Hand-over after the visit to the campus operator

The customer runs retirement villages and clinics. It wants a wheeled carrier robot with a handle, about as big as a shopping trolley, which takes residents' shopping and luggage between car park, lobby and flat. A resident guides it by the handle, or it follows whoever carries its tag. The customer owns the fleet and repairs it in its own workshop, so batteries and tyres must be changeable there with hand tools.

What it has to do:
- Carry 20 kg in a closed, dry space of at least 18 litres.
- Keep up with a walker at 1.4 m/s, and run 2.5 hours on a charge.
- Climb, stop and stand on ramps of 10 degrees fully loaded, and cross door sills of 20 mm.
- Never tip when it stops, including an emergency stop.
- Stand still if power fails, wherever it is. Staff must then be able to free it and roll it away with whatever is in their pockets.
- Work outdoors in rain between buildings.

Limits:
- On the move, no longer than 720 mm and no wider than 650 mm, counting anything that swings out.
- At most 25 kg empty. Staff lift it into a van by the handle, and residents lean on the handle with up to 200 N.
- For guiding, the grip is between 800 and 1,100 mm above the floor.
- Buttons and indicators fit the 22 mm panel hole of IEC 60947-5-1, because the customer's store holds those spares.

It stands in lobbies. The customer wants people to recognise it by its wheels, and no screws in sight on the front or sides of the body. This is a premium product: looks and repair come before purchase price, though not at any price.

We expect 300 a year. Our shop works sheet metal and machines parts. The budget covers small moulds and simple forming tools, but no moulds for body-sized parts. Assembly is by hand at benches.

## Design

**Where the weight may stand**

I allow 23 kg for the empty robot, although my budget is 20, so the loaded case is 43 kg. On a 10° ramp with 2 % rolling resistance that asks 43 × 9.81 × (0.174 + 0.020) = 82 N, or 5.9 N m at each of two 290 mm wheels. Standing there takes 73 N.

A two-wheeled balancer would be the shortest layout, but it falls when the power fails. A middle axle with casters at both ends turns well, but a 20 mm sill under the front casters lifts the driven wheels unless they are sprung. I put two driven wheels in front and two casters behind, and steer by the difference in wheel speed.

No wheel then stands ahead of the axle, so braking can tip the robot forward. The bin therefore begins 20 mm behind the axle, and a steep apron closes the room in front of it. Stopping at 0.6 m/s² while descending 10° needs a centre of mass (0.061 + 0.174) / 0.985 = 0.24 of its height behind the axle. With 20 kg filling the bin I estimate 121 mm behind and 357 mm high, which is 0.34. The tilt sensor lowers speed and braking on slopes.

The nose is an arc of 124 mm radius round the axle, inside the 145 mm tyre radius, so it clears whatever the tyres roll over by 21 mm. The shrouds beside the tyres reach 139.5 mm and clear it by only 5.5 mm.

**A drive that fits inside the wheel**

Two gearmotors with brakes would have to fit end to end in the 196 mm between the wheel shrouds; turned rearward, they would take the battery's room. A direct-drive hub would need 5.9 / 1.4 = 4.2 times the active length of my 85 × 13 mm motor, and about 1.9 kg of motor in each wheel. I use the small motor with one planetary stage: sun 24, planets 48, ring 120, with the carrier fixed, which gives 5 to 1. That makes 7 N m before losses, and I rate it at 6.5 with 12 peak. At 95 rpm the robot does 1.44 m/s.

The three planets are acetal, running between steel gears. At rated torque each sun mesh carries 1.4 / (3 × 0.012) = 39 N, about 11 MPa in a 9 mm wide tooth. The peak of 12 N m makes that 39 × 12 / 6.5 = 72 N and about 20 MPa; the teeth's fatigue life in a warm hub is to be tested.

The axle stays still and is clamped on flats in a milled beam. Half the loaded weight, 211 N, acts 92.5 mm outside the end of the flats. That is 19.5 N m, or about 52 MPa in the flatted 42CrMo4 section with its 9 mm bore, against a yield of at least 650 when hardened and tempered, which leaves room for shocks.

A spring-applied brake on the rotor holds 2 N m, so both wheels together hold 2 × 2 × 5 / 0.145 = 138 N against the 73 N of slope. To free a wheel, staff prise off the hub cap and give a slotted screw in the axle's end one turn with a coin. The motors make normal and emergency stops, and the brakes close at low speed. Both brakes closing at full speed could tip a light robot, so the stop circuit waits: one channel closes them after 2.55 s, the other cuts the drivers' supply after 2.7 s, against a longest stop of 2.4 s.

The hub shell is a sand casting, turned afterwards. The rim is spun and the gears are hobbed or broached. At 600 wheels a year a casting pattern and a spinning mandrel suffice, where die casting would need a costly mould.

**Casters people will remember**

A bought caster would be cheaper and easier to replace. I accept the cost of hubless ones, because the customer wants the wheels recognised. Each is a 143 mm ring on one thin-section bearing, clamped between a milled fork and cheek.

Coming onto a sill I allow 490 N at 46°, which is 350 N up and 340 N back. At the kingpin's 16 mm shank that gives 350 × 58 + 340 × 88.5 = 50 N m, or 125 MPa in 42CrMo4. The 2 mm deck could not take this alone, so a milled saddle above it leads the load into the web, the side frame and the deck's rear flange. I estimate 163 MPa in the deck against a yield of 193, and a static safety of about 1.5 in the swivel bearing. Both need a test, the deck with repeated blows, since fatigue at its rivet holes isn't in the estimate.

**Sheet frame, formed skins**

A welded tube frame would need a jig and straightening, and still need panels to close the electronics bay. Riveted 5052 sheet, lasered and bent, gives frame and bay together.

Moulded body shells are beyond the tooling budget. The flat sides are routed from 4 mm ABS. The front and rear skins are cut and bent hot, and the wheel shrouds are thermoformed. Bonded studs and nuts keep screws off the front and sides. The bin is rotomoulded polyethylene and lifts out.

The lid is black polycarbonate that passes infrared, so the forward sensors need no windows in it. Two of them tilt 25° down. With a 60° field and a height of 430 mm they see the floor from 430 / tan 55° = 300 mm ahead.

**One handle for guiding, leaning and lifting**

A fixed upright handle would obstruct the lid, and a telescopic one needs tubes where the bin stands. I use a bent 52 × 8 mm aluminium band that swings from 15° to 90° above level. Friction holds 6.2 N m against 3.3 of its own weight, so raising it takes 9.5 / 0.4 = 24 N.

A 200 N lean at the low stop gives about 77 N m. Less friction, that is about 1.5 kN on each stop pin, 24 mm from the pivot. The hardened 8 mm pin sees about 310 MPa in bending, 10.5 mm from its housing.

**Wiring, building and repair**

Motor leads run through the fixed axles and a deck grommet to the drivers, so no power cable crosses a turning joint. The rear panel carries the buttons and indicators and comes away on one plug with a service loop.

We rivet the frame, clamp in the finished hub motors, bolt on the casters and mount the electronics. Front shell, sides and handle follow. We wire and test the bay while it is still open, then add shelf, bin, lid and rear panel. The battery goes in last, from below.

**Against the brief**

- Payload: 20 kg, to be tested. Volume: met, about 20.6 litres.
- Following the tag and guiding by hand: not shown. The model has two ranging radios and a handle that senses touch; the control of both has to be tested with walkers.
- Speed: 1.44 m/s on the level by calculation; whether the motors reach it on a nearly empty battery, and how fast they climb, has to be worked out from their winding. Missed down a 10° ramp, where it slows to 0.6; the customer must be asked whether the walker may wait.
- Running time: met by calculation with a new battery, 24 V × 15 Ah / 130 W = 2.8 hours; aged to 80 % it gives 2.2, so the mean power has to be measured and the battery sized to it.
- Ramp: the motors' heat on a long climb is to be tested. They are rated at 6.5 N m against 5.9 as drawn, but against 5.9 × 45 / 43 = 6.2 if rollers, latch and contact strip bring the empty robot to 25 kg. Standing is met by calculation, 138 N of holding against 73 × 45 / 43 = 76. Grip on a wet ramp is to be tested.
- Sill: to be tested. From a standstill on the level, the front wheels carry about 258 N on the sill's edge and need 258 N × 73.5 mm / 2 = 9.5 N m each, against 12 peak. They also need a grip of 73.5 / 125 = 0.59, which a wet sill may not give. If they slip there, the tread needs cross grooves that catch the edge, and will run louder.
- Tipping: missed for extreme loads. It holds with a filled bin, but a 20 kg load only 100 mm long, 280 mm high and against the front wall reaches the limit on the ramp with the handle upright. Two rollers ahead of the axle must catch it; 720 − 643 = 77 mm of length is free for them, and their height over sills and the foot of a ramp has to be worked out.
- Power failure: holding on the ramp is met by calculation; the stop on the drivers' buffered supply and the release by coin are to be tested.
- Length: met, 643 mm with the casters trailing.
- Width: met, 574 mm with both casters swung out.
- Mass: to be weighed with rollers, latch and contact strip. At 20 kg by budget and about 23 as drawn, 25 − 23 = 2 kg is left for them.
- Handle: grip at 954 mm when upright, met. The 200 N lean at the low stop and a 300 N lift are to be tested. At guiding height the lean is missed unless it bears straight down on a level floor: pushed forward at the upright grip, an empty robot standing on its brakes lifts its casters at roughly 22.9 × 9.81 × 0.094 / 0.954 = 22 N. Pulled back there with 6.2 / 0.4 = 16 N, the handle overcomes its friction and swings down towards its low stop. Facing down the ramp, the upright grip stands 954 × 0.174 − 22 × 0.985 = 144 mm ahead of where the tyres touch the ramp, where 200 N straight down tips even the loaded robot, with 29 N m against 24 − 3.3 = 21, since the handle's own weight, once upright, no longer helps to hold the casters down. A latch must hold the grip at guiding height, leaning back so that the lean falls well behind the axle, on the ramp too; its angle and strength, and the forward push that is left for the rollers, have to be worked out.
- Rain: to be tested. A gutter, the shelf and closed wheel arches protect the bay.
- Controls and hidden screws: met on the body. The left caster, when it trails, shows its own screws on the outside; a mirrored fork and cheek must turn them inward.
- Battery: met, four hatch screws and two cradle screws.
- Tyres: met with hand tools, but slowly. The rim comes off on six screws without opening the hub, but the 232 mm side opening is smaller than the tyre, so the bin, handle and side panel must come off first. A caster's wheel is changed whole, with its bearing, after five screws.
- Cost: not costed; prices at 300 a year are needed before release. Whoever holds our tooling budget must also say whether the bin's mould, for 340 × 230 × 309 mm, still counts as small.

Three more weaknesses remain. The lid opens fully only with the handle laid back. There is no bumper round the body and no sensor in the sides, so in a turn it can hit or pin someone beside it. A soft contact strip round the body must stop the drives at a touch, and at the sides stand out past the handle and the swung-out casters, which would otherwise hit first; how far it must give, with (650 − 574) / 2 = 38 mm free on each side, has to be worked out. And a loose stone beside a tyre can scrape the shroud, whose rim must be drawn further in if its 2 mm ABS doesn't bear that.

The model that follows has none of these changes yet. Rollers, latch, contact strip, the left caster's mirrored parts and the prices hold up its release; the tread, the battery's size and the shroud's rim wait for their tests.

design.py (build123d, millimetres) builds the pieces and their assembly, and ends with product, the parts list, where each made piece names the folder of its shop programs. Its other words: bodies: what moves as one, the first standing still; joins: how the copies of a body hold; joints: a tree, each at 0 in the pose drawn; holds_by: the pair that keeps a setting, or hand, or load; stops: copies that meet at the end of a range; loops: pins that close a linkage; couples: gears, screws, belts and cables; followers: pushed along until they touch; rolls: how it runs on the floor; cables: drawn only; order: each copy with the way it comes from, and how far; show: about six seconds of the product at work; along: threaded on before the wire is fixed; carries: the load of its use; yearly: how many are made in a year; spec: the ratings, loads, sizes and flows of such a product; drives: what moves each axis; tools: tool points with their payload. Part 1 of 5:

FILE: design.py
"""Carrier robot: two geared hub motors, two hubless casters, a friction bail and a lidded cargo bin."""
import math

from build123d import *

# x runs across, y to the rear from the axle, z up from the floor. The robot drives toward -y; its left side is +x.

# ---- Body
HALF_W = 208  # to the outer face of a side panel
NOSE_R = 124  # belly round the axle
FRONT, REAR, TOP = -NOSE_R, 280, 646
HUB_Z = 145
SLOPE = 30  # underside, rising to the rear
BROW_R, TAIL_R = 132, 35  # upper front corner, lower rear corner
CORNER_R = 20  # upper rear corner
SIDE_T, SIDE_EDGE = 4, 1.5
SIDE_IN = HALF_W - SIDE_T
OPENING_D = 232
GROOVE_W, GROOVE_DEEP, GROOVE_IN = 1.5, 0.5, 5.5
GROOVE_SWEEP, GROOVE_REAR_Y, GROOVE_REAR_Z = 60, 252, (481, 632)
SHELL_T, SHELL_HALF = 2.5, SIDE_IN - 0.5  # wall
CURL_Z, CURL_R, CURL, CURL_LIP = 360, 50, 30, 12  # finger recess under the lid's edge
SEAM_Y = 255  # where belly and rear panel meet
SLOT_IN, SLOT_OUT, SLOT_H, SLOT_R = 157.5, 197.5, 87, 10
STRIP_H = 82  # the strip outside a tyre comes off with its side panel, so that the wheel can follow; its seams
TAB_X, TAB_UP, TAB_SWEEP, TAB_T, TAB_R = (193, 207.5), 26, 33, 2, 8
BULGE_RIM, BULGE_MID, BULGE_FOOT = (139.5, 159), (135, 135), (116, 108)  # (radius, x)
BULGE_T, BULGE_HOLE = 2, 54
ARCH_R, ARCH_T, ARCH_SWEEP, ARCH_LAP = 151.5, 1.5, 162, 3  # mudguard, which laps over the wall of the arch
VENT_Z, VENT_H, DRAIN_D = 193, 14, 8  # the vents lie behind the deck's rear flange, the drain at the bottom of the nose
HATCH_W, HATCH_FROM, HATCH_TO, HATCH_LAP = 192, 18, 162, 18  # battery opening along the slope
HATCH_SCREWS = [(x, w) for x in (-80, 80) for w in (HATCH_FROM - HATCH_LAP / 2, HATCH_TO + HATCH_LAP / 2)]

# ---- Lid
LID_T, LID_HALF, LID_LOW, LID_OPEN = 2.5, SIDE_IN - 1, 390, 100
RAIL_T, RAIL_HALF, RAIL_W, RAIL_WAIST, RAIL_HORN = 8, 193.5, 16, 10, (60, 60)
RIB_H, RIB_DEEP, RIB_R, RIB_LOW = 12, 25, 120, 412  # at the front and on top
BRACE_Z, BRACE_DEEP = 464, 18  # a brace across the front carries the catch's pull to the ribs
HINGES_X, HINGE_Y = (160, -160), 264
HINGE_L, HINGE_T, HINGE_K, HINGE_PIN, HINGE_SPLIT, HINGE_PITCH = 50, 6, 13, 6, 31, 30
HINGE_Z = TOP - LID_T - RAIL_T - HINGE_K / 2
LID_REAR = HINGE_Y - 7
LEDGE_R, LEDGE_Z = 3, HINGE_Z + 3  # top bend of the rear panel
STAY_EYE, STAY_POST, STAY_W = (92, 631), (100, 610), 16  # (y, z) of a stay's pivot on the lid and of its pin on the frame
STAY_PIN_D, STAY_PIN_L, STAY_POST_D, STAY_WASHER_T, STAY_PLAY = 8, 3, 7.1, 1, 0.4

# ---- Frame, all of it
SHEET_T, BEND_R, FLANGE = 2, 2, 22
BEND = SHEET_T + BEND_R
STUD_BASE, BOSS_H = 2.5, 15  # bonded fasteners that carry the panels
FRAME_OUT = SIDE_IN - STUD_BASE
FRAME_IN = FRAME_OUT - SHEET_T
FRAME_REAR, FRAME_TOP, FRAME_ARCH_R, FRAME_MARGIN = REAR - SHELL_T, 626, 157, 24
DECK_Z, DECK_HALF, DECK_REAR = 181, 98, FRAME_REAR - 3
DECK_TOP = DECK_Z + SHEET_T
WALL_FRONT = FRONT + SHELL_T + BOSS_H
WALL_REAR, WALL_WAIST, WALL_TOP, WALL_EAVES = WALL_FRONT + SHEET_T, 270, 456, 24
WEB_TOP, WEB_REAR = 300, 266
WEB_H = WEB_TOP - DECK_TOP
RIVET_HOLE, RIVET_IN = 4.1, 13  # rivets stand this far from a flange's back
WEB_RIVETS_Y = (-80, -35, 38, 200, 228)
WEB_FRONT_RIVETS = (-32, 32)  # from half height
BULGE_RIVETS = [(-62, -37), (62, -37), (0, -13)]  # y, from half height
SADDLE_W, SADDLE_H, SADDLE_RIVETS, SADDLE_TIES = 110, 20, (-41, -29, 29, 41), (112, 157, 185)  # a milled frame leads each caster's load into web, side frame and the deck's rear flange
SADDLE_Y = DECK_REAR - SHEET_T - SADDLE_W / 2
SADDLE_WALL, SADDLE_LEDGE, SADDLE_R, SADDLE_GRIP = 3, (18, 4), 5.5, 6  # its end walls make up the grip of the steel rivets
DECK_RIVETS_Y = [SADDLE_Y + y for y in SADDLE_RIVETS]
SWITCHES_HALF, SWITCHES_TOP, SWITCHES_VENT = 70, 272, (28, 12, 214)  # the deck's rear flange rises to carry isolator and charging socket; width, height and level of its air ways
WALL_RIVETS_Z = (300, 365, 430)
STUDS = [(-93, 480), (170, 611), (260, 528), (260, 240), (140, 313), (-50, 313)]
SHELL_BOSSES = [(-172, 335), (0, 335), (172, 335), (-50, 235), (50, 235)]
PANEL_X = FRAME_OUT - RIVET_IN
PANEL_SCREWS_Z, BEAM_SCREWS_Z = (228, 400, 565), (598, 613)
CROSS_T, CROSS_LOW, CROSS_TOP, CROSS_TONGUE = 5, 591, HINGE_Z - 7.5, 30  # hinge beam; its tongue backs the rear panel round the stop button
GUTTER_T, GUTTER_W, GUTTER_H, SEAL_W = 1.5, 18, 12, 4  # under the gap behind the lid; its open ends drain beside the bay
SHELF_T, SHELF_HALF, SHELF_Y, SHELF_LIPS = 1, 104, (-77.5, 258), (16, 26)  # roof of the electronics bay and seat of the bin, with a front and a rear lip
WING_HALF, WINGS_Y, WING_TAB, WING_LIP = 163.5, (75, 195), (20, 14), (27, 110)  # its wings carry the bin's corners; their tabs stop it sideways, and two lips (y, from x) forward
SHELF_SCREWS_Y, SHELF_TOP = (-10, 150), WEB_TOP + SHELF_T
BUMPER_AT, BUMPER_H = (100, WEB_TOP + 14), 15  # on the rear lip; keeps the bin off the stop button
FOOT_HALF, FOOT_Y, FOOT_TOP, FOOT_END = 115, 236, 26, 180  # belly bracket; its foot ends FOOT_END along the slope
FOOT_RIVETS = [(-40, 251), (40, 251)]
FOOT_SCREW_X, FOOT_AT = 102, 188
BEAM_HALF, BEAM_W, BEAM_WALL, BEAM_WAIST = 83, 44, 4, 24  # axle beam
BEAM_SCREWS = [(x, y) for x in (-70, -51, 51, 70) for y in (-15, 15)]
CLAMP_T, CLAMP_GAP = 6, 0.3
BIN_HALF, BIN_Y, BIN_TOP, BIN_T, BIN_R, BIN_DRAFT = 170, (20, 250), 610, 2.5, 25, 1.5  # all of it lies behind the axle, so that no load can slide over the tipping line
BIN_CHANNEL, BIN_PANEL, BIN_EDGE, BIN_LIP = (48, 26), (110, 5), 7, 10  # the channel clears the stop button, the floor's raised panel the shelf's screws
APRON_T, APRON_FOOT, APRON_FLANGE, APRON_RIVETS_X = 1.5, (-100, -84), (10, 34), (-110, 0, 110)  # shuts the room ahead of the bin, too steeply to carry anything; its flange, down from the rim

# ---- Electrics, all of them
BATTERY, BATTERY_Y, BATTERY_PAD = (180, 100, 68), 116, 2
BATTERY_TOP, CRADLE_DEEP = DECK_Z - BATTERY_PAD, BATTERY[2] + BATTERY_PAD
CRADLE_HALF, CRADLE_LIP, CRADLE_TOE, TOE_PLAY = 60, 15, 18, 0.2  # the rear lip is screwed; the toe fills the room between hook and deck, and holds the pack until it is pulled back
CRADLE_WALL = BATTERY[1] / 2 + 0.5 + SHEET_T
CRADLE_SCREWS = [(x, BATTERY_Y + CRADLE_WALL + CRADLE_LIP - 6.5) for x in (-45, 45)]
HOOK_HALF, HOOK_Y, HOOK_DROP, HOOK_RIVETS = 40, (24.5, 44.5, 58.5), 12, [(-24, 32), (24, 32)]
BOARD_T, BOARD_EDGE, STANDOFF_L = 1.6, 4.5, 10
DRIVER, DRIVERS_AT = (72, 104), [(38.5, 80), (-38.5, 80)]
CONTROL, CONTROL_AT = (144, 72), (0, -62)
COMPUTER, COMPUTER_AT, COMPUTER_HOLES = (85, 56), (-25, 168), [(x, y) for x in (-39, 19) for y in (-24.5, 24.5)]  # Raspberry Pi pattern, 58 x 49
CONTACTOR_AT, FUSE_AT, UNIT_PITCH = (-35, 224), (20, 224), 18
MOTOR_WAY, BATTERY_WAY, GROMMET_D = (0, 0), (56, 216), 30
RESISTOR, RESISTOR_Y, RESISTOR_PITCH = (60, 30, 14), 180, 40  # on the webs, which spread the heat
BUFFER, BUFFER_Y = (54, 26, 14), 90  # each driver's energy store, on the same screw pitch
SENSOR_Z, RANGER_X, LOOKOUT_X, RADIO_X, SENSOR_PITCH = 430, 60, 105, 150, 18  # the outer pair of range sensors is turned over, and looks up
RANGER_H, RANGER_DEEP, RANGER_TILT, EYE_PITCH = 14, 10, 25, 10  # a field of 60 degrees meets the floor 300 ahead of the lid
MOUNT_HALF, MOUNT_LEG, MOUNT_Z, MOUNT_RIVETS = 15, 18, SENSOR_Z - 2, [(-8, -11), (8, -11)]  # bracket of a range sensor, from its bend
DROP_AT, DROP_TILT, DROP_L = (157, 360), 45, 12  # (x, z) on the rear panel; the beam meets the floor 214 behind a trailing caster
CORNER_AT, CORNER_TILT, CORNER_DIP, TAIL_AT = (157, 410), 60, 30, (0, 470)  # two sensors look out and down where the tail swings, a third straight back
GASKET_Z, GASKET_W, GASKET_HALF = 404, 10, 190
CLIP_H, SENSOR_CLIP_Z, STOP_CLIP_Z, GRIP_CLIP_X, GRIP_CLIP_Z, GRIP_CLIP = 10, 398, 390, 184, 375, (-40, 528)
STOP_AT, START_AT, GAUGE_AT, SOUNDER_AT, ISOLATOR_AT, SOCKET_AT = (0, 545), (-70, 530), (70, 530), (-70, 470), (-45, 250), (45, 250)  # (x, z) at the rear
CONTROL_HOLE, CONTROL_NOTCH, SOCKET_HOLE, SOCKET_FLATS = 22.3, (3.2, 24.1), 16.2, 15  # panel hole with its key notch to IEC 60947-5-1; GX16 with two flats
ISOLATOR_WAY, SOCKET_WAY = 33, 24  # the rear panel passes over both
COUPLER, COUPLER_Z, COUPLER_PLUG, LOOP_Z, LOOP_Y = (44, 18, 10), 334, 14, 285, (110, 235)  # one plug joins all that the rear panel carries; its leads lie in a service loop under the shelf
BOARD_Z, TERMINAL_PITCH, TERMINAL_UP, PLUG_UP = DECK_Z + STANDOFF_L, 5.08, 6, 8  # wires enter so far above a board's underside
DRIVER_PORTS = {"phases": (0, -45), "supply": (0, 45), "sensors": (-30, -26), "link": (-30, 24), "resistor": (30, -28), "buffer": (25, 37)}
CONTROL_PORTS = {"supply": (-54, 29), "stop": (-39, 30), "coil": (-27, 30), "right drive": (-12, 30), "left drive": (15, 30), "computer": (35, 30), "charger": (50, 30), "panel": (66, 8),
                 "grip": (66, -16), "left radio": (52, -30), "left lookout": (33, -30), "left ranger": (14, -30), "right ranger": (-14, -30), "right lookout": (-33, -30), "right radio": (-52, -30)}

# ---- Wheel; stations along the axle are measured from the robot's middle
WHEEL_R, TYRE_X, TYRE_W, TYRE_CHAMFER = HUB_Z, 176, 26, 5
TYRE_OUT, TYRE_IN = TYRE_X + TYRE_W / 2, TYRE_X - TYRE_W / 2
TREAD, SIDEWALL, SIDEWALL_R = 7, 3, 106
CAP_FACE, CAP_R, CAP_H, CAP_T, CAP_DRAFT = 212, 108.5, 12, 2.2, 8
RIM_T, RIM_BEND, RIM_DISH = 2, 4, (95, 103)
CAP_STUDS, CAP_STUD_R, SOCKET_D, STUD_NECK, STUD_BALL, CAP_BOSS_D = 4, 86, 8, 4, 5.4, 6  # ball studs of 30 N each in rubber sockets in the rim
CAP_NOTCH = (14, 7)  # in the skirt, for a key or a coin

# ---- Hub motor, all of it
AXLE_D, AXLE_END_D, AXLE_COLLAR_D, AXLE_FLATS, AXLE_BORE, AXLE_PORT, PORT_BUSH_L = 17, 15, 24, 14, 9, 8, 8
AXLE_IN, SEAL_AT, INNER_AT, COLLAR_AT, CUP_AT = 44, 85, 93, 105, 116
CUP_BACK, CUP_FLOOR, CUP_END, CUP_HUB_D = 123.5, 127, 168, 30
KEY_W, KEY_L, KEY_SEAT, KEY_WAY = 5, 10, 3, 2.3
BRAKE_D, BRAKE_L, BRAKE_BORE, BRAKE_PCD = 66, 20, 36, 52
RELEASE_AT, RELEASE_SLOT, RELEASE_PIN, RELEASE_ROD = 134, (5, 8), (4, 30), (6.5, 47)  # hand release: a screw in the axle's end pushes a rod, a cross pin in a slot and the brake's armature
RELEASE_D, RELEASE_PITCH, RELEASE_THREAD, RELEASE_IDLE, RELEASE_LIFT = 8, 1, 6.5, 0.7, 0.3  # the idle way takes 0.3 of tolerances and 0.4 of lining wear
GLAND_D, GLAND_L, GLAND_RING, GLAND_GROOVE = 10, 5.5, (7.5, 1.5), (7.6, 2)  # a greased O-ring seals the screw radially, squeezed 20 % wherever it stands
KEEPER, KEEPER_AT, RELEASE_END, COIN_SLOT = (3, 5), 188.5, 209, (2.5, 2.2)  # backed out, the screw stops on a pin that the carrier's hub shuts in
MOTOR_OD, MOTOR_STACK, MOTOR_LEN, MOTOR_GAP_D, MOTOR_GAP, MOTOR_BORE, MOTOR_RIM = 85, 13, 24, 63, 0.6, 51, 2.2
MOTOR_SLOTS, MOTOR_POLES, STACK_AT = 18, 20, 154
LEAD_R, LEAD_ANGLES = 36.55, (150, 170, 190)
SPACER_L, SPIDER_AT, SPIDER_D, SPIDER_FLATS, SPIDER_END = 12, 139, 32, 30, 173.5
ROTOR_AT, ROTOR_L = STACK_AT - 2, MOTOR_STACK + 4
MODULE, SUN_TEETH, PLANET_TEETH, BACKLASH = 1, 24, 48, 0.08
RING_TEETH = SUN_TEETH + 2 * PLANET_TEETH
ORBIT = MODULE * (SUN_TEETH + PLANET_TEETH) / 2
GEAR_AT, GEAR_W, SUN_SHANK_D, SUN_SHANK_L, SUN_BORE, RING_D, RING_BORE, TOOTH_LEAD = 174, 9, 21, 10, 17.5, 132, 118.4, 0.8
CARRIER_AT, CARRIER_T, CARRIER_HUB_D, CARRIER_LOBE_D, OUTER_AT, END_SHIM = 184, 7, 28, 18, 195, 0.5
SHELL_BORE, SHELL_WALL, SHELL_MOUTH, SHELL_FLANGE_T = 93, 2, 189.5, 8
HUB_D, HUB_PCD, HUB_SCREWS = 156, 146, 6
COVER_FLANGE_T, COVER_TOP, COVER_END, CLOSING_ANGLES = 3, 196, 204, (30, 150, 270)
RIM_AT = SHELL_MOUTH + COVER_FLANGE_T  # the rim sits outside the closed hub, on the cover's pilot
SPIGOT_D, ORING_AT, ORING_CORD, ORING_BORE = 134, 186.2, 2, 131  # the sealing bore is a step wider than the ring gear's seat
PRESS = 0.02  # a turning outer ring is so much larger than its aluminium seat
PIN_PRESS, BOND = 0.03, 0.02  # a dowel's hole is so much smaller; play of a seat with retaining compound
PLANET_LIP, POTTING_L = 0.3, 10
BEARINGS = {"6203": (17, 40, 12), "6902": (15, 28, 7), "6803": (17, 26, 5), "608": (8, 22, 7), "3807": (35, 47, 10)}

# ---- Caster
CASTER_X, CASTER_Y, CASTER_TURN, TRAIL = 157, 368, 34.5, 58
CASTER_R, CASTER_W, CASTER_TYRE_BORE = 71.5, 18, 107
LINER_D, LINER_BORE = 105, 82
POST_D, POST_LOW, POST_TOP, FORK_GAP, FORK_R = 36, 52, 160, 10.5, 75
POST_SLOT_TOP = 100  # below it the wheel's room runs right through the post
BRACKET_W, BRACKET_T, BRACKET_EDGE = 72, 20, 0.4
BRACKET_FRONT, BRACKET_STEP, BRACKET_TONGUE, BRACKET_WALL, BRACKET_TOP = 165, 266, 11, 4, 3
TONGUE_W, TONGUE_SLOT = 48, (22, 184, 242)  # width at the front; a slot's width and ends
BRACKET_SCREWS = [(x, SADDLE_Y + y) for x in (-16, 16) for y in (-44, 44)]
RACE_D, RACE_OD, RACE_B, RACE_BALL, RACE_N = 100, 116, 8, 4, 49
RACE_PRESS, RACE_SEAL_T, RACE_SEAL_IN = 0.06, 0.7, 0.3  # the outer ring stays tight in its aluminium rim to 60 C
CASTER_RIM_D, CASTER_RIM_W = 127, 13
LINER_PCD, LINER_ANGLES, POST_SCREWS_Z = 91, (60, 180, 300), (142, 154)
SWIVEL_SEAT, SWIVEL_ROOM = BEARINGS["3807"][1] - 0.03, 43.5  # the shoulder above the seat bears on the outer ring only
SWIVEL_GROOVE, KINGPIN_GROOVE, SNAP_RING, SNAP_PLAY = 48.2, 33.9, (2.3, 1.5), 0.1  # snap rings SB 47 and SW 35 hold the caster when the robot is lifted
KINGPIN_D, KINGPIN_PINCH, KINGPIN_LOW, SWIVEL_AT, KINGPIN_TOP = 16, 0.05, 136, 164.7, 177.8
KINGPIN_COLLAR, KINGPIN_HOLLOW = 38.5, (29, 166.5)  # diameter; diameter and floor of the hollow journal

# ---- Bail
PIVOT_Y, PIVOT_Z, BAIL_ANGLE = 22, 558, 24
BAIL_RANGE = (15, 90)  # above level
BAND_W, BAND_T, BAND_EDGE, BAND_OUT, BAND_REACH, BAND_R = 52, 8, 1, 238, 400, 90
KINK_R = 12  # where the band turns inward, on its centre line; the least that the bar bears
DISC_D, DISC_T, DISC_AT = 87, 5, 208.5
BAND_SCREWS, BAND_THREAD, DISC_POCKET = [(0, -20.5), (0, 20.5)], 12, 3.5
PIVOT_D, PIVOT_FLATS, TANG_L, PIVOT_NOSE_D, PIVOT_FLANGE_D, PIVOT_PCD = 16, 13, 3, 32, 62, 50
HOUSING_AT, STOP_R, STOP_PIN_D, STOP_PIN_L, STOP_PLAY, PIVOT_WAY = FRAME_IN - 12, 24, 8, 24, 0.5, 62
STOP_SLEEVE_D, LUG_T, LUG_L = 10, 0.8, 16  # the bail is an electrode: a sleeve keeps it off the stop pin, a lug takes its lead
FRICTION_D, FRICTION_T, BUSH_T, BUSH_L, SHIM_T, SPRING_T, SPRING_H, SPRING_FREE, HEAD_T = 38, 1.5, 1, 12, 1, 0.8, 1.3, 1.85, 3.5
HEAD_AT = HOUSING_AT - FRICTION_T - HEAD_T
PIVOT_CLIP_AT = DISC_AT - 2.2  # a circlip keeps the springs loaded, with or without the bail
SPRINGS_AT = PIVOT_CLIP_AT - SHIM_T - SPRING_H
HOUSING_END = SPRINGS_AT - SPRING_H - SHIM_T - BUSH_T

SIDES = (1, -1)  # left, right
PITCH = {3: 0.5, 4: 0.7, 5: 0.8, 6: 1.0}  # ISO metric coarse
CLEAR = {3: 3.4, 4: 4.5, 5: 5.5, 6: 6.6}
CLINCH_HOLE = {2.5: 4.2, 3: 4.2, 4: 5.4}
UP = (Align.CENTER, Align.CENTER, Align.MIN)
DOWN = (Align.CENTER, Align.CENTER, Align.MAX)


# ---- Sketch helpers
def polar(r, angle):
    return r * math.cos(math.radians(angle)), r * math.sin(math.radians(angle))


def outline(*corners, on=Plane.XY):
    """A closed outline. A corner's third number rounds it, or bevels it if negative."""
    points, runs = [Vector(*c[:2]) for c in corners], []
    for k, (corner, p) in enumerate(zip(corners, points)):
        size = corner[2] if len(corner) > 2 else 0
        a, b = (points[k - 1] - p).normalized(), (points[(k + 1) % len(points)] - p).normalized()
        half = math.acos(max(-1, min(1, a.dot(b)))) / 2
        cut = size / math.tan(half) if size > 0 else -size
        crown = p + (a + b).normalized() * (size / math.sin(half) - size) if size > 0 else None
        runs.append((p + a * cut, crown, p + b * cut))
    edges = []
    for (start, crown, end), following in zip(runs, runs[1:] + runs[:1]):
        if (end - start).length > 1e-6:
            edges.append(Edge.make_line(start, end) if crown is None else Edge.make_three_point_arc(start, crown, end))
        if (following[0] - end).length > 1e-6:
            edges.append(Edge.make_line(end, following[0]))
    face = Face(Wire(edges))
    return on * (face if face.normal_at().Z > 0 else -face)


def lathe(*corners, base=0):
    """A half section (radius, station) about z; station base becomes z = 0."""
    return outline(*[(c[0], c[1] - base, *c[2:]) for c in corners], on=Plane.XZ)


def strip(t, *corners, on=Plane.XY):
    """A bent sheet's section: one face runs through the corners (u, v, inside radius), the sheet lies to its left."""
    points = [Vector(*c[:2]) for c in corners]
    ways = [(b - a).normalized() for a, b in zip(points, points[1:])]
    near, far = [], []
    for corner, p, a, b in zip(corners, points, ways[:1] + ways, ways + ways[-1:]):
        q = p + Vector(-a.Y - b.Y, a.X + b.X) * (t / (1 + a.dot(b)))
        radii = (0, 0) if len(corner) < 3 else (corner[2] + t, corner[2]) if a.cross(b).Z > 0 else (corner[2], corner[2] + t)
        near.append((p.X, p.Y, radii[0]))
        far.append((q.X, q.Y, radii[1]))
    return outline(*near, *far[::-1], on=on)


def window(u0, u1, v0, v1, r=0, on=Plane.XY):
    return outline((u0, v0, r), (u1, v0, r), (u1, v1, r), (u0, v1, r), on=on)


def keyed_hole():
    """The panel hole of a 22 mm control, its notch toward +y."""
    wide, over = CONTROL_NOTCH
    return Face(Wire.make_circle(CONTROL_HOLE / 2)) + window(-wide / 2, wide / 2, 0, over - CONTROL_HOLE / 2)


def flatted(d, flats):
    return Face(Wire.make_circle(d / 2)) & window(-flats / 2, flats / 2, -d, d)


def tapped(d, depth, under=2):
    """A blind thread down from z = 0, with its core hole so many pitches deeper."""
    core, floor = (d - PITCH[d]) / 2, depth + under * PITCH[d]
    return Solid.revolve(lathe((0, 0), (d / 2, 0), (d / 2, -depth), (core, -depth), (core, -floor), (0, -floor)), 360, Axis.Z)


def flank(teeth, radius, play):
    """Half the angle that an involute tooth of 20 degrees covers at that radius."""
    pitch_r, involute = MODULE * teeth / 2, lambda a: math.tan(a) - a
    base = pitch_r * math.cos(math.radians(20))
    return math.degrees((math.pi * MODULE / 2 - play) / (2 * pitch_r) + involute(math.radians(20)) - involute(math.acos(min(1, base / radius))))


def gear(teeth, root, tip, play):
    """A spur gear's outline with a tooth on +x."""
    radii, edges = (root, (root + tip) / 2, tip), []
    for k in range(teeth):
        at, step = 360 * k / teeth, 360 / teeth
        rise, fall = ([polar(r, at + s * flank(teeth, r, play)) for r in radii[::-s]] for s in (-1, 1))
        edges += [Edge.make_three_point_arc(*rise), Edge.make_line(rise[-1], fall[0]), Edge.make_three_point_arc(*fall),
                  Edge.make_line(fall[-1], polar(root, at + step - flank(teeth, root, play)))]
    return Face(Wire(edges))


def slope_z(y, inside=0):
    """Height of the underside, or of a plane that far inside it."""
    return HUB_Z + y * math.tan(math.radians(SLOPE)) - (NOSE_R - inside) / math.cos(math.radians(SLOPE))


def across(side, x, y=0, z=HUB_Z, turn=0):
    """A frame on a crosswise axis at that side, its z pointing outward."""
    return Plane((side * x, y, z), x_dir=(0, *polar(1, turn)), z_dir=(side, 0, 0)).location


FACE = Plane((0, FRONT, HUB_Z), x_dir=(1, 0, 0), z_dir=(0, -1, 0))  # the flat front, from the axle's height up
BELLY = Plane(Vector(0, *polar(NOSE_R, SLOPE - 90)) + (0, 0, HUB_Z), x_dir=(-1, 0, 0), z_dir=(0, *polar(1, SLOPE - 90)))  # the slope, from the nose back
BACK = Plane((0, REAR, 0), x_dir=(-1, 0, 0), z_dir=(0, 1, 0))  # the rear face
BOARDS = [(DRIVER, at) for at in DRIVERS_AT] + [(CONTROL, CONTROL_AT)]
STOP, START, GAUGE, SOUNDER, TAIL = (BACK.location * Pos(-x, z) for x, z in (STOP_AT, START_AT, GAUGE_AT, SOUNDER_AT, TAIL_AT))
DROPS = [BACK.location * Pos(-s * DROP_AT[0], DROP_AT[1]) for s in SIDES]
CORNERS = [BACK.location * Location((-s * CORNER_AT[0], CORNER_AT[1], 0), (0, 0, s * (CORNER_DIP - 90))) for s in SIDES]
ISOLATOR, SOCKET = (BACK.location * Pos(-x, z, DECK_REAR - SHEET_T - REAR) for x, z in (ISOLATOR_AT, SOCKET_AT))  # on the inner face of the deck's flange


def board_holes(size, at=(0, 0)):
    return [(at[0] + i * (size[0] / 2 - BOARD_EDGE), at[1] + j * (size[1] / 2 - BOARD_EDGE)) for i in (-1, 1) for j in (-1, 1)]


STANDOFFS = [p for size, at in BOARDS for p in board_holes(size, at)]
COMPUTER_STANDOFFS = [(COMPUTER_AT[0] + x, COMPUTER_AT[1] + y) for x, y in COMPUTER_HOLES]
UNIT_SCREWS = [(x + s * UNIT_PITCH / 2, y) for x, y in (CONTACTOR_AT, FUSE_AT) for s in (-1, 1)]
SENSORS_X = [s * x for x in (RANGER_X, LOOKOUT_X, RADIO_X) for s in SIDES]
MOUNT_SPOTS = [(RANGER_X, MOUNT_Z, 1), (LOOKOUT_X, 2 * SENSOR_Z - MOUNT_Z, -1)]  # x, z, which way up
PIVOT_MID = sum(BAIL_RANGE) / 2
PIVOT_SCREWS = [polar(PIVOT_PCD / 2, 45 + 90 * k) for k in range(4)]
RESISTOR_SCREWS_Y = [y + s * RESISTOR_PITCH / 2 for y in (RESISTOR_Y, BUFFER_Y) for s in SIDES]


# ---- Shells
def groove_lines():
    """Centre lines of the two shadow grooves of a side panel, in (y, z)."""
    centre, r = Vector(FRONT + BROW_R, TOP - BROW_R), BROW_R - GROOVE_IN
    arc = [centre + Vector(*polar(r, 180 - a)) for a in (0, GROOVE_SWEEP / 2, GROOVE_SWEEP)]
    return [Edge.make_line((FRONT + GROOVE_IN, CURL_Z), arc[0]), Edge.make_three_point_arc(*arc), Edge.make_line(*[(GROOVE_REAR_Y, z) for z in GROOVE_REAR_Z])]


def side_outline():
    return outline((FRONT, TOP, BROW_R), (FRONT, slope_z(FRONT), NOSE_R), (REAR, slope_z(REAR), TAIL_R), (REAR, TOP, CORNER_R))


def make_left_side_panel():
    with BuildPart() as panel:
        extrude(Plane.YZ * side_outline(), SIDE_T)
        fillet(panel.faces().sort_by(Axis.X)[-1].edges(), SIDE_EDGE)
        with BuildSketch(Plane.YZ):
            with Locations((0, HUB_Z)):
                Circle(OPENING_D / 2)
            with Locations((PIVOT_Y, PIVOT_Z)):
                Circle(PIVOT_WAY / 2)
        extrude(amount=SIDE_T, mode=Mode.SUBTRACT)
        with BuildSketch(Plane.YZ.offset(SIDE_T)):
            front, brow, rear = groove_lines()
            SlotArc(brow, GROOVE_W)
            for line in (front, rear):
                with Locations(line @ 0.5):
                    SlotCenterToCenter(line.length, GROOVE_W, rotation=90)
        extrude(amount=-GROOVE_DEEP, mode=Mode.SUBTRACT)
    return panel.part


def make_right_side_panel():
    return mirror(make_left_side_panel(), Plane.YZ)


def bulge_circle():
    arc = Edge.make_three_point_arc(BULGE_RIM, BULGE_MID, BULGE_FOOT)
    return arc.arc_center, arc.radius


def wheel_cutouts():
    """Where tyres and bulges break through a flat of the front shell, from the nose onward."""
    (centre, r), inner = bulge_circle(), NOSE_R - SHELL_T
    edge = lambda x: (x, math.sqrt(max(0, (centre.X + math.sqrt((r + 0.3) ** 2 - (x - centre.Y) ** 2)) ** 2 - inner**2)))
    start = centre.Y - math.sqrt((r + 0.3) ** 2 - (inner - centre.X) ** 2)
    points = [edge(start + (SLOT_IN - start) * (k / 6) ** 2) for k in range(7)]
    with BuildSketch() as cutouts:
        with BuildLine():
            for k in (0, 2, 4):
                ThreePointArc((points[k][0], points[k][1] if k else 0), *points[k + 1:k + 3])
            Polyline(points[-1], (SLOT_IN, 0), (start, 0))
        make_face()
        add(outline((SLOT_IN, 0), (SLOT_OUT, 0), (SLOT_OUT, SLOT_H, SLOT_R), (SLOT_IN, SLOT_H, SLOT_R)))
        add(window(SLOT_OUT - SLOT_R, SIDE_IN, 0, STRIP_H))
        mirror(about=Plane.YZ)
    return cutouts.sketch, start


def make_front_shell():
    cutouts, start = wheel_cutouts()
    reach = CURL_R * math.tan(math.radians(CURL / 2))
    lip = Vector(FRONT, CURL_Z + reach) + polar(reach + CURL_LIP, 90 - CURL)
    with BuildPart() as shell:
        extrude(strip(SHELL_T, (lip.X, lip.Y), (FRONT, CURL_Z + reach, CURL_R - SHELL_T), (FRONT, slope_z(FRONT), NOSE_R - SHELL_T),
                      (SEAM_Y, slope_z(SEAM_Y)), on=Plane.YZ), SHELL_HALF, both=True)
        for flat in (FACE, BELLY):
            extrude(flat * cutouts, 2 * SHELL_T, both=True, mode=Mode.SUBTRACT)
        for s in SIDES:
            revolve(window(s * start, s * SIDE_IN, FRONT - 1, FRONT + 2 * SHELL_T, on=Plane.XY.offset(HUB_Z)), Axis((0, 0, HUB_Z), (1, 0, 0)), 90 + SLOPE, mode=Mode.SUBTRACT)
        with BuildSketch(BELLY):  # battery opening and screws
            add(window(-HATCH_W / 2, HATCH_W / 2, HATCH_FROM, HATCH_TO, 10))
            with Locations(*HATCH_SCREWS, (-FOOT_SCREW_X, FOOT_AT), (FOOT_SCREW_X, FOOT_AT)):
                Circle(CLEAR[4] / 2)
        extrude(amount=-SHELL_T, mode=Mode.SUBTRACT)
        with Locations((0, 0, HUB_Z - NOSE_R)):
            Cylinder(DRAIN_D / 2, 4 * SHELL_T, mode=Mode.SUBTRACT)
    return shell.part


def make_outer_strip():
    """The front shell's skin between a tyre and the side panel, to which it is glued."""
    reach = STRIP_H - 0.3
    end = BELLY.from_local_coords((0, reach, 0))
    with BuildPart() as skin:
        extrude(strip(SHELL_T, (FRONT, HUB_Z + reach), (FRONT, slope_z(FRONT), NOSE_R - SHELL_T), (end.Y, end.Z), on=Plane.YZ), (SIDE_IN - SLOT_OUT) / 2, both=True)
    return skin.part


def bulge_section(inset):
    """The solid half section of a bulge, that far inside its skin."""
    centre, r = bulge_circle()
    foot, floor = Vector(*BULGE_FOOT), DECK_HALF + inset
    normal = (foot - centre).normalized()
    foot, mid = foot - normal * inset, centre + (Vector(*BULGE_MID) - centre).normalized() * (r - inset)
    rim = (centre.X + math.sqrt((r - inset) ** 2 - (BULGE_RIM[1] - centre.Y) ** 2), BULGE_RIM[1])
    heel = (foot.X + normal.Y / normal.X * (foot.Y - floor), floor)
    with BuildSketch() as section:
        with BuildLine():
            ThreePointArc(rim, mid, foot)
            Polyline(foot, heel, (0, floor), (0, rim[1]), rim)
        make_face()
        fillet(section.vertices().sort_by_distance((*heel, 0))[0], 10 - inset)
    return Plane.XZ * Pos(0, -DECK_HALF) * section.sketch


BULGE_HOLES = [(y, DECK_TOP + WEB_H / 2 + up - HUB_Z) for y, up in BULGE_RIVETS]


def make_bulge():
    with BuildPart() as bulge:
        revolve(bulge_section(0).faces(), Axis.Z)
        revolve(bulge_section(BULGE_T).faces(), Axis.Z, mode=Mode.SUBTRACT)
        Cylinder(BULGE_HOLE / 2, 4 * BULGE_T, mode=Mode.SUBTRACT)
        with Locations(*BULGE_HOLES):
            Cylinder(RIVET_HOLE / 2, 4 * BULGE_T, mode=Mode.SUBTRACT)
    return bulge.part


def make_left_tab():
    """Ties the outer strip to the side panel's edge."""
    with BuildPart() as tab:
        extrude(window(TAB_X[0], TAB_X[1], FRONT - TAB_T, FRONT), TAB_UP)
        revolve(window(TAB_X[0], TAB_X[1], FRONT - TAB_T, FRONT), Axis.X, TAB_SWEEP)
        fillet([e for e in tab.edges().group_by(Axis.X)[0] if abs(e.length - TAB_T) < 0.01 and abs(e.center().Z) > 1], TAB_R)
    return tab.part


def make_right_tab():
    return mirror(make_left_tab(), Plane.YZ)


def make_mudguard():
    with BuildPart() as guard:
        revolve(window(ARCH_R, ARCH_R + ARCH_T, 0, SIDE_IN - BULGE_RIM[1] + ARCH_LAP, on=Plane.XZ.rotated((0, 0, -ARCH_SWEEP / 2))), Axis.Z, ARCH_SWEEP)
    return guard.part


def make_arch_wall():
    """Closes the wheel arch between bulge and mudguard; its ends follow the front shell."""
    heel = (NOSE_R - SHELL_T - 0.5) / math.cos(math.radians(SLOPE))
    toe = heel + ARCH_R * math.tan(math.radians(SLOPE))
    with BuildPart() as wall:
        with BuildSketch():
            Circle(ARCH_R - 0.5)
            Circle(BULGE_RIM[0] - BULGE_T, mode=Mode.SUBTRACT)
            add(outline((0, -heel), (ARCH_R, -toe), (ARCH_R, toe), (0, heel)), mode=Mode.INTERSECT)
        extrude(amount=ARCH_T)
    return wall.part


CROSS_FRONT = FRAME_REAR - SHEET_T - CROSS_T


def make_gutter():
    """Its back lies on y = 0, its underside on z = 0."""
    with BuildPart() as gutter:
        extrude(strip(GUTTER_T, (-GUTTER_W, GUTTER_H), (-GUTTER_W, 0, GUTTER_T), (0, 0, GUTTER_T), (0, GUTTER_H), on=Plane.YZ), PANEL_X - 2.5, both=True)
    return gutter.part


def make_hatch():
    with BuildPart() as hatch:
        with BuildSketch():
            add(window(-HATCH_W / 2 - 8, HATCH_W / 2 + 8, HATCH_FROM - HATCH_LAP, HATCH_TO + HATCH_LAP, 12))
            with Locations(*HATCH_SCREWS):
                Circle(CLEAR[4] / 2, mode=Mode.SUBTRACT)
        extrude(amount=SHELL_T)
    return hatch.part


def make_rear_panel():
    with BuildPart() as panel:
        extrude(strip(SHELL_T, (SEAM_Y + 0.5, slope_z(SEAM_Y + 0.5)), (REAR, slope_z(REAR), TAIL_R - SHELL_T), (REAR, LEDGE_Z, LEDGE_R),
                      (LID_REAR + 2, LEDGE_Z), on=Plane.YZ), SHELL_HALF, both=True)
        for x in HINGES_X:
            extrude(window(x - HINGE_L / 2 - 1, x + HINGE_L / 2 + 1, LID_REAR, HINGE_Y + 8, on=Plane.XY.offset(HINGE_Z)), 10, mode=Mode.SUBTRACT)
        for s in SIDES:
            extrude(window(s * (CASTER_X - BRACKET_W / 2 - 1), s * (CASTER_X + BRACKET_W / 2 + 1), SEAM_Y - 5, REAR + 1, on=Plane.XY.offset(DECK_Z + 3)), -50, mode=Mode.SUBTRACT)
        with BuildSketch(Plane.XZ.offset(-REAR)):
            with Locations(*[(s * PANEL_X, z) for s in SIDES for z in PANEL_SCREWS_Z]):
                Circle(CLEAR[4] / 2)
            with Locations(*[(s * PANEL_X, z) for s in SIDES for z in BEAM_SCREWS_Z]):
                Circle(4.5)
            for at, d in ((ISOLATOR_AT, ISOLATOR_WAY), (SOCKET_AT, SOCKET_WAY)):
                with Locations(at):
                    Circle(d / 2)
            with Locations((0, VENT_Z)):  # vents of the electronics bay
                with GridLocations(12, 0, 15, 1):
                    SlotOverall(VENT_H, 4, rotation=90)
        extrude(amount=SHELL_T, mode=Mode.SUBTRACT)
        for place in (STOP, START, GAUGE, SOUNDER, TAIL, *DROPS, *CORNERS):
            extrude(place * keyed_hole(), SHELL_T, both=True, mode=Mode.SUBTRACT)
    return panel.part


def make_lid():
    with BuildPart() as lid:  # black polycarbonate of an infrared-transmitting grade, 88 % at 940 nm: it is the range sensors' window
        extrude(strip(LID_T, (LID_REAR, TOP), (FRONT, TOP, BROW_R - LID_T), (FRONT, LID_LOW), on=Plane.YZ), LID_HALF, both=True)
    return lid.part


def make_lid_rib():
    front, top, rear = FRONT + LID_T, TOP - LID_T, LID_REAR - 12
    with BuildPart() as rib:
        with BuildSketch(Plane.YZ):
            add(outline((rear, top), (front, top, BROW_R - LID_T), (front, RIB_LOW), (front + RIB_H, RIB_LOW, 8), (front + RIB_H, top - RIB_DEEP, RIB_R), (rear, top - RIB_DEEP, 8)))
            with Locations(STAY_EYE):
                Circle(CLEAR[4] / 2, mode=Mode.SUBTRACT)
        extrude(amount=LID_T / 2, both=True)
    return rib.part


def make_lid_brace():
    """Its front edge lies on y = 0."""
    with BuildPart() as brace:
        extrude(outline((-RAIL_HALF, 0), (RAIL_HALF, 0), (RAIL_HALF, RIB_H), (RAIL_HALF / 2, BRACE_DEEP), (-RAIL_HALF / 2, BRACE_DEEP), (-RAIL_HALF, RIB_H)), LID_T / 2, both=True)
    return brace.part


HINGE_SCREWS_X = [x + k * HINGE_PITCH / 2 for x in HINGES_X for k in (-1, 1)]


def make_lid_rail():
    horn_x, horn_y, pad, waist = RAIL_HALF - RAIL_HORN[0], LID_REAR - RAIL_HORN[1], LID_REAR - RAIL_W, LID_REAR - RAIL_WAIST
    with BuildPart() as rail:
        with BuildSketch():
            add(outline((0, LID_REAR), (RAIL_HALF, LID_REAR, 2), (RAIL_HALF, horn_y, 2), (RAIL_HALF - RAIL_WAIST, horn_y, 4), (RAIL_HALF - 2 * RAIL_WAIST, pad, 15), (horn_x, pad, 10),
                        (horn_x - 15, waist, 10), (0, waist)))
            mirror(about=Plane.YZ)
            with Locations(*[(x, HINGE_Y - HINGE_PITCH / 2) for x in HINGE_SCREWS_X]):
                Circle(2.5, mode=Mode.SUBTRACT)  # M5
        extrude(amount=RAIL_T)
    return rail.part


def stay_reach(opening):
    """From a stay's pivot to its pin on the frame, as (y, z), with the lid open so far."""
    hinge = Vector(HINGE_Y, HINGE_Z)
    return Vector(*STAY_POST) - hinge - (Vector(*STAY_EYE) - hinge).rotate(Axis.Z, -opening)


def make_stay():
    """Its eye lies on the z axis; the far end of its slot stops the open lid."""
    near, far = stay_reach(0).length - 2, stay_reach(LID_OPEN).length - STAY_PLAY / 2
    with BuildPart() as stay:
        with BuildSketch():
            SlotCenterPoint(((far + 2) / 2, 0), (far + 2, 0), STAY_W)
            SlotCenterPoint(((near + far) / 2, 0), (far, 0), STAY_PIN_D + STAY_PLAY, mode=Mode.SUBTRACT)
            Circle((STAY_PIN_D + STAY_PLAY) / 2, mode=Mode.SUBTRACT)
        extrude(amount=SHEET_T / 2, both=True)
    return stay.part


BIN_H = BIN_TOP - SHELF_TOP
BIN_FRONT = Plane((0, BIN_Y[0], BIN_H), x_dir=(1, 0, 0), z_dir=(0, *polar(1, 180 + BIN_DRAFT)))  # the bin's front wall, up to its rim
APRON_RIVETS = [(x, -sum(APRON_FLANGE) / 2) for x in APRON_RIVETS_X]


def bin_plan(inset, z):
    """The bin's outline at that height over its floor, so far inside its skin; it lies on z = 0."""
    d = inset + (BIN_H - z) * math.tan(math.radians(BIN_DRAFT))
    x, y0, y1, (wide, deep) = BIN_HALF - d, BIN_Y[0] + d, BIN_Y[1] - d, BIN_CHANNEL
    side = wide / 2 + d * math.tan(math.radians(22.5))  # the channel's flanks stand at 45 degrees
    half = [(x, y0, BIN_R - inset), (x, y1, BIN_R - inset), (side + deep, y1, BIN_R - inset), (side, y1 - deep, 10 + inset)]
    return outline(*half, *[(-u, v, size) for u, v, size in half[::-1]])


def bin_body(inset):
    """The closed tank, that far inside its skin, with a raised panel in its floor."""
    (half, high), slant = BIN_PANEL, inset * math.tan(math.radians(22.5))
    with BuildPart() as body:
        loft([Plane.XY.offset(z) * bin_plan(inset, z) for z in (inset, BIN_H - inset)], ruled=True)
        fillet(body.faces().filter_by(Plane.XY).edges(), BIN_EDGE - inset)
        extrude(window(-half - slant, half + slant, BIN_Y[0] + 35 - slant, BIN_Y[1] - 65 + slant, 30 + slant, on=Plane.XY.offset(inset)), high, taper=45, mode=Mode.SUBTRACT)
        fillet(body.faces().filter_by(Plane.XY).sort_by(Axis.Z)[1].edges(), BIN_EDGE - BIN_T + inset)
    return body.part


def make_bin():
    with BuildPart() as tub:
        add(bin_body(0))
        add(bin_body(BIN_T), mode=Mode.SUBTRACT)
        extrude(Plane.XY.offset(BIN_H) * bin_plan(BIN_LIP, BIN_H), -2 * BIN_T, mode=Mode.SUBTRACT)
        with BuildSketch(BIN_FRONT):
            with Locations(*APRON_RIVETS):
                Circle(RIVET_HOLE / 2)
        extrude(amount=BIN_T + 1, both=True, mode=Mode.SUBTRACT)
    return tub.part


def make_apron():
    """In the bin's frame: it is riveted under the rim, and its foot rests on the bulkhead."""
    top, knee = (BIN_FRONT.from_local_coords((0, -down, 0)) for down in APRON_FLANGE)
    toe, heel, foot = *APRON_FOOT, WALL_TOP - SHELF_TOP
    with BuildPart() as apron:
        extrude(strip(APRON_T, (toe, foot), (heel, foot, 2 * APRON_T), (knee.Y, knee.Z, 2 * APRON_T), (top.Y, top.Z), on=Plane.YZ), BIN_HALF, both=True)
        with BuildSketch(BIN_FRONT):
            with Locations(*APRON_RIVETS):
                Circle(RIVET_HOLE / 2)
        extrude(amount=APRON_T, mode=Mode.SUBTRACT)
    return apron.part

# ---- Frame, all of it
def make_deck():
    side, rear = FRAME_IN - BEND, DECK_REAR - BEND
    with BuildPart() as deck:
        with BuildSketch():
            add(outline((0, WALL_REAR), (DECK_HALF, WALL_REAR, 2), (DECK_HALF, FRAME_ARCH_R, 5), (side, FRAME_ARCH_R), (side, rear - 2), (side - 2, rear - 2, 1), (side - 2, rear), (0, rear)))
            with Locations(*[(DECK_HALF - RIVET_IN, y) for y in WEB_RIVETS_Y], FOOT_RIVETS[1]):
                Circle(RIVET_HOLE / 2, mode=Mode.SUBTRACT)
            with Locations(*[(CASTER_X + x, y) for x, y in BRACKET_SCREWS]):
                Circle(CLEAR[6] / 2, mode=Mode.SUBTRACT)
            add(window(DECK_HALF + 14, side - 14, SADDLE_Y - 32, SADDLE_Y + 32, 8), mode=Mode.SUBTRACT)  # drain
            mirror(about=Plane.YZ)
            for places, d in ((BEAM_SCREWS, CLEAR[6]), (STANDOFFS, CLINCH_HOLE[3]), (COMPUTER_STANDOFFS, CLINCH_HOLE[2.5]), (CRADLE_SCREWS, CLINCH_HOLE[4]),
                              (HOOK_RIVETS, RIVET_HOLE), (UNIT_SCREWS, CLEAR[4]), ([MOTOR_WAY, BATTERY_WAY], GROMMET_D)):
                with Locations(*places):
                    Circle(d / 2, mode=Mode.SUBTRACT)
        extrude(amount=SHEET_T)
        extrude(strip(SHEET_T, (rear, 0), (DECK_REAR, 0, BEND_R), (DECK_REAR, FLANGE), on=Plane.YZ), side - 2, both=True)
        (wide, high, level), top = SWITCHES_VENT, SWITCHES_TOP - DECK_Z
        with BuildSketch(Plane.XZ.offset(-DECK_REAR)):
            add(outline((0, FLANGE), (SWITCHES_HALF, FLANGE), (SWITCHES_HALF, top, 8), (0, top)))
            mirror(about=Plane.YZ)
            with Locations((0, level - DECK_Z)):
                with GridLocations(SWITCHES_HALF - wide, 0, 3, 1):
                    SlotOverall(wide, high, mode=Mode.SUBTRACT)
            with Locations((ISOLATOR_AT[0], ISOLATOR_AT[1] - DECK_Z)):
                add(keyed_hole(), mode=Mode.SUBTRACT)
            add(Pos(SOCKET_AT[0], SOCKET_AT[1] - DECK_Z) * flatted(SOCKET_HOLE, SOCKET_FLATS + 0.2), mode=Mode.SUBTRACT)
        extrude(amount=SHEET_T)
        with Locations(*[(s * x, DECK_REAR, RIVET_IN) for s in SIDES for x in SADDLE_TIES]):
            Cylinder(RIVET_HOLE / 2, 2 * BEND, rotation=(90, 0, 0), mode=Mode.SUBTRACT)
        for s in SIDES:
            section = strip(SHEET_T, (side, 0), (FRAME_IN, 0, BEND_R), (FRAME_IN, FLANGE), on=Plane((0, FRAME_ARCH_R, 0), x_dir=(s, 0, 0), z_dir=(0, -s, 0)))
            extrude(section, rear - 2 - FRAME_ARCH_R, dir=(0, 1, 0))
        with BuildSketch(Plane.YZ):
            with Locations(*[(y, RIVET_IN) for y in DECK_RIVETS_Y]):
                Circle(RIVET_HOLE / 2)
        extrude(amount=FRAME_IN, both=True, mode=Mode.SUBTRACT)
    return deck.part


def make_web():
    """A channel, alike above and below, so that it serves both sides; its back lies on x = 0."""
    h, front = WEB_H / 2, WALL_REAR + BEND
    with BuildPart() as web:
        section = strip(SHEET_T, (-FLANGE, -h), (0, -h, BEND_R), (0, h, BEND_R), (-FLANGE, h), on=Plane.XZ.offset(-front - 2))
        extrude(section, WEB_REAR - front - 2, dir=(0, 1, 0))
        extrude(strip(SHEET_T, (-FLANGE, WALL_REAR), (0, WALL_REAR, BEND_R), (0, front + 2)), h - BEND - 2, both=True)
        with BuildSketch(Plane.YZ):
            with Locations(*[(y, s * z) for y, z in BULGE_RIVETS + [(SADDLE_Y + y, RIVET_IN - h) for y in SADDLE_RIVETS] for s in SIDES]):
                Circle(RIVET_HOLE / 2)
            with Locations(*[(y, 0) for y in RESISTOR_SCREWS_Y]):
                Circle(CLEAR[4] / 2)
        extrude(amount=-SHEET_T, mode=Mode.SUBTRACT)
        for places, d in ((WEB_RIVETS_Y, RIVET_HOLE), (SHELF_SCREWS_Y, CLINCH_HOLE[4])):
            with Locations(*[(-RIVET_IN, y) for y in places]):
                Cylinder(d / 2, WEB_H, mode=Mode.SUBTRACT)
        with Locations(*[(-RIVET_IN, WALL_REAR, z) for z in WEB_FRONT_RIVETS]):
            Cylinder(RIVET_HOLE / 2, 2 * BEND, rotation=(90, 0, 0), mode=Mode.SUBTRACT)
    return web.part


SADDLE_L, SADDLE_REBATE = FRAME_IN - SHEET_T - DECK_HALF, BEND_R
SADDLE_SCREWS = [(CASTER_X - DECK_HALF + x, y - SADDLE_Y) for x, y in BRACKET_SCREWS]
SADDLE_HOLES = [((0, y, RIVET_IN), (1, 0, 0)) for y in SADDLE_RIVETS] + [((SADDLE_L, y, RIVET_IN - SHEET_T), (-1, 0, 0)) for y in SADDLE_RIVETS]  # where and which way the rivets go in
SADDLE_HOLES += [((x - DECK_HALF, s * SADDLE_W / 2, RIVET_IN - SHEET_T), (0, -s, 0)) for x in SADDLE_TIES for s in SIDES]


def saddle_outline():
    return window(0, SADDLE_L, -SADDLE_W / 2, SADDLE_W / 2, 1)


def saddle_sole():
    """What the rebate for the deck's bends leaves of the underside."""
    return window(0, SADDLE_L - SADDLE_REBATE, SADDLE_REBATE - SADDLE_W / 2, SADDLE_W / 2 - SADDLE_REBATE, 1)


def saddle_room(inset):
    """The room between the end walls, so far from the front and the back."""
    return window(SADDLE_GRIP - SHEET_T, SADDLE_L - SADDLE_GRIP + 2 * SHEET_T, inset - SADDLE_W / 2, SADDLE_W / 2 - inset, SADDLE_R)


def make_saddle():
    """A frame on the deck, under a caster's screws; it meets the web on x = 0, and is alike in front and behind, so that it serves both sides."""
    ledge, ledge_t = SADDLE_LEDGE
    with BuildPart() as saddle:
        extrude(saddle_sole(), SADDLE_REBATE)
        extrude(Plane.XY.offset(SADDLE_REBATE) * saddle_outline(), SADDLE_H - SADDLE_REBATE)
        extrude(Plane.XY.offset(ledge_t) * saddle_room(SADDLE_WALL), SADDLE_H, mode=Mode.SUBTRACT)
        extrude(saddle_room(ledge), ledge_t, mode=Mode.SUBTRACT)
        with Locations(*SADDLE_SCREWS):
            Cylinder(CLEAR[6] / 2, ledge_t, align=UP, mode=Mode.SUBTRACT)
        with Locations(*[Plane(at, z_dir=inward) for at, inward in SADDLE_HOLES]):
            Cylinder(RIVET_HOLE / 2, SADDLE_GRIP, align=UP, mode=Mode.SUBTRACT)
    return saddle.part


def make_shelf():
    """Its underside lies on z = 0; what falls on it runs off at the sides."""
    (front, rear), t, (tab, high) = SHELF_Y, SHELF_T, WING_TAB
    side, end, (stop, start) = WING_HALF - t, WING_HALF - 3 * t, WING_LIP
    with BuildPart() as shelf:
        with BuildSketch():
            add(outline((0, front + t), (SHELF_HALF, front + t), (SHELF_HALF, stop + 5 * t, 2), (start, stop + 5 * t, 2), (start, stop + t), (end, stop + t),
                        (end, WINGS_Y[0] - tab, 1), (side, WINGS_Y[0] - tab), (side, WINGS_Y[0]), (SHELF_HALF, WINGS_Y[0], 10),
                        (SHELF_HALF, WINGS_Y[1], 10), (side, WINGS_Y[1]), (side, WINGS_Y[1] + tab), (end, WINGS_Y[1] + tab, 1), (end, rear - t), (0, rear - t)))
            with Locations(*[(DECK_HALF - RIVET_IN, y) for y in SHELF_SCREWS_Y]):
                Circle(CLEAR[4] / 2, mode=Mode.SUBTRACT)
            mirror(about=Plane.YZ)
        extrude(amount=t)
        extrude(strip(t, (front - t, SHELF_LIPS[0]), (front - t, 0, t), (front + t, 0), on=Plane.YZ), SHELF_HALF, both=True)
        extrude(strip(t, (rear - t, 0), (rear + t, 0, t), (rear + t, SHELF_LIPS[1]), on=Plane.YZ), end, both=True)
        for s in SIDES:
            extrude(strip(t, (stop - t, high), (stop - t, 0, t), (stop + t, 0), on=Plane.YZ.offset(s * start)), end - start, dir=(s, 0, 0))
            for y in (WINGS_Y[0] - tab, WINGS_Y[1]):
                extrude(strip(t, (side, 0), (WING_HALF + t, 0, t), (WING_HALF + t, high), on=Plane((0, y, 0), x_dir=(s, 0, 0), z_dir=(0, -s, 0))), tab, dir=(0, 1, 0))
    return shelf.part


MOUNT_FACE = Plane((0, *polar(RANGER_H / 2 + 1.5, 90 + RANGER_TILT)), x_dir=(1, 0, 0), z_dir=(0, *polar(1, 180 + RANGER_TILT)))  # where the sensor sits on its bracket
MOUNT_HOLES = [(x + u, z + up * v) for x, z, up in MOUNT_SPOTS for u, v in MOUNT_RIVETS]


def make_sensor_bracket():
    """Its foot lies on y = 0 behind the bulkhead; its leg leans forward through a window."""
    with BuildPart() as bracket:
        extrude(strip(SHEET_T, polar(MOUNT_LEG, 90 + RANGER_TILT), (0, 0, BEND_R), (0, -MOUNT_LEG), on=Plane.YZ), MOUNT_HALF, both=True)
        with BuildSketch(MOUNT_FACE):
            SlotCenterPoint((0, MOUNT_LEG / 2), (0, 0), 5)  # cable way
            with GridLocations(SENSOR_PITCH, 0, 2, 1):
                Circle(CLEAR[3] / 2)
        extrude(amount=-SHEET_T, mode=Mode.SUBTRACT)
        with Locations(*[(x, 0, z) for x, z in MOUNT_RIVETS]):
            Cylinder(RIVET_HOLE / 2, 2 * BEND, rotation=(90, 0, 0), mode=Mode.SUBTRACT)
    return bracket.part
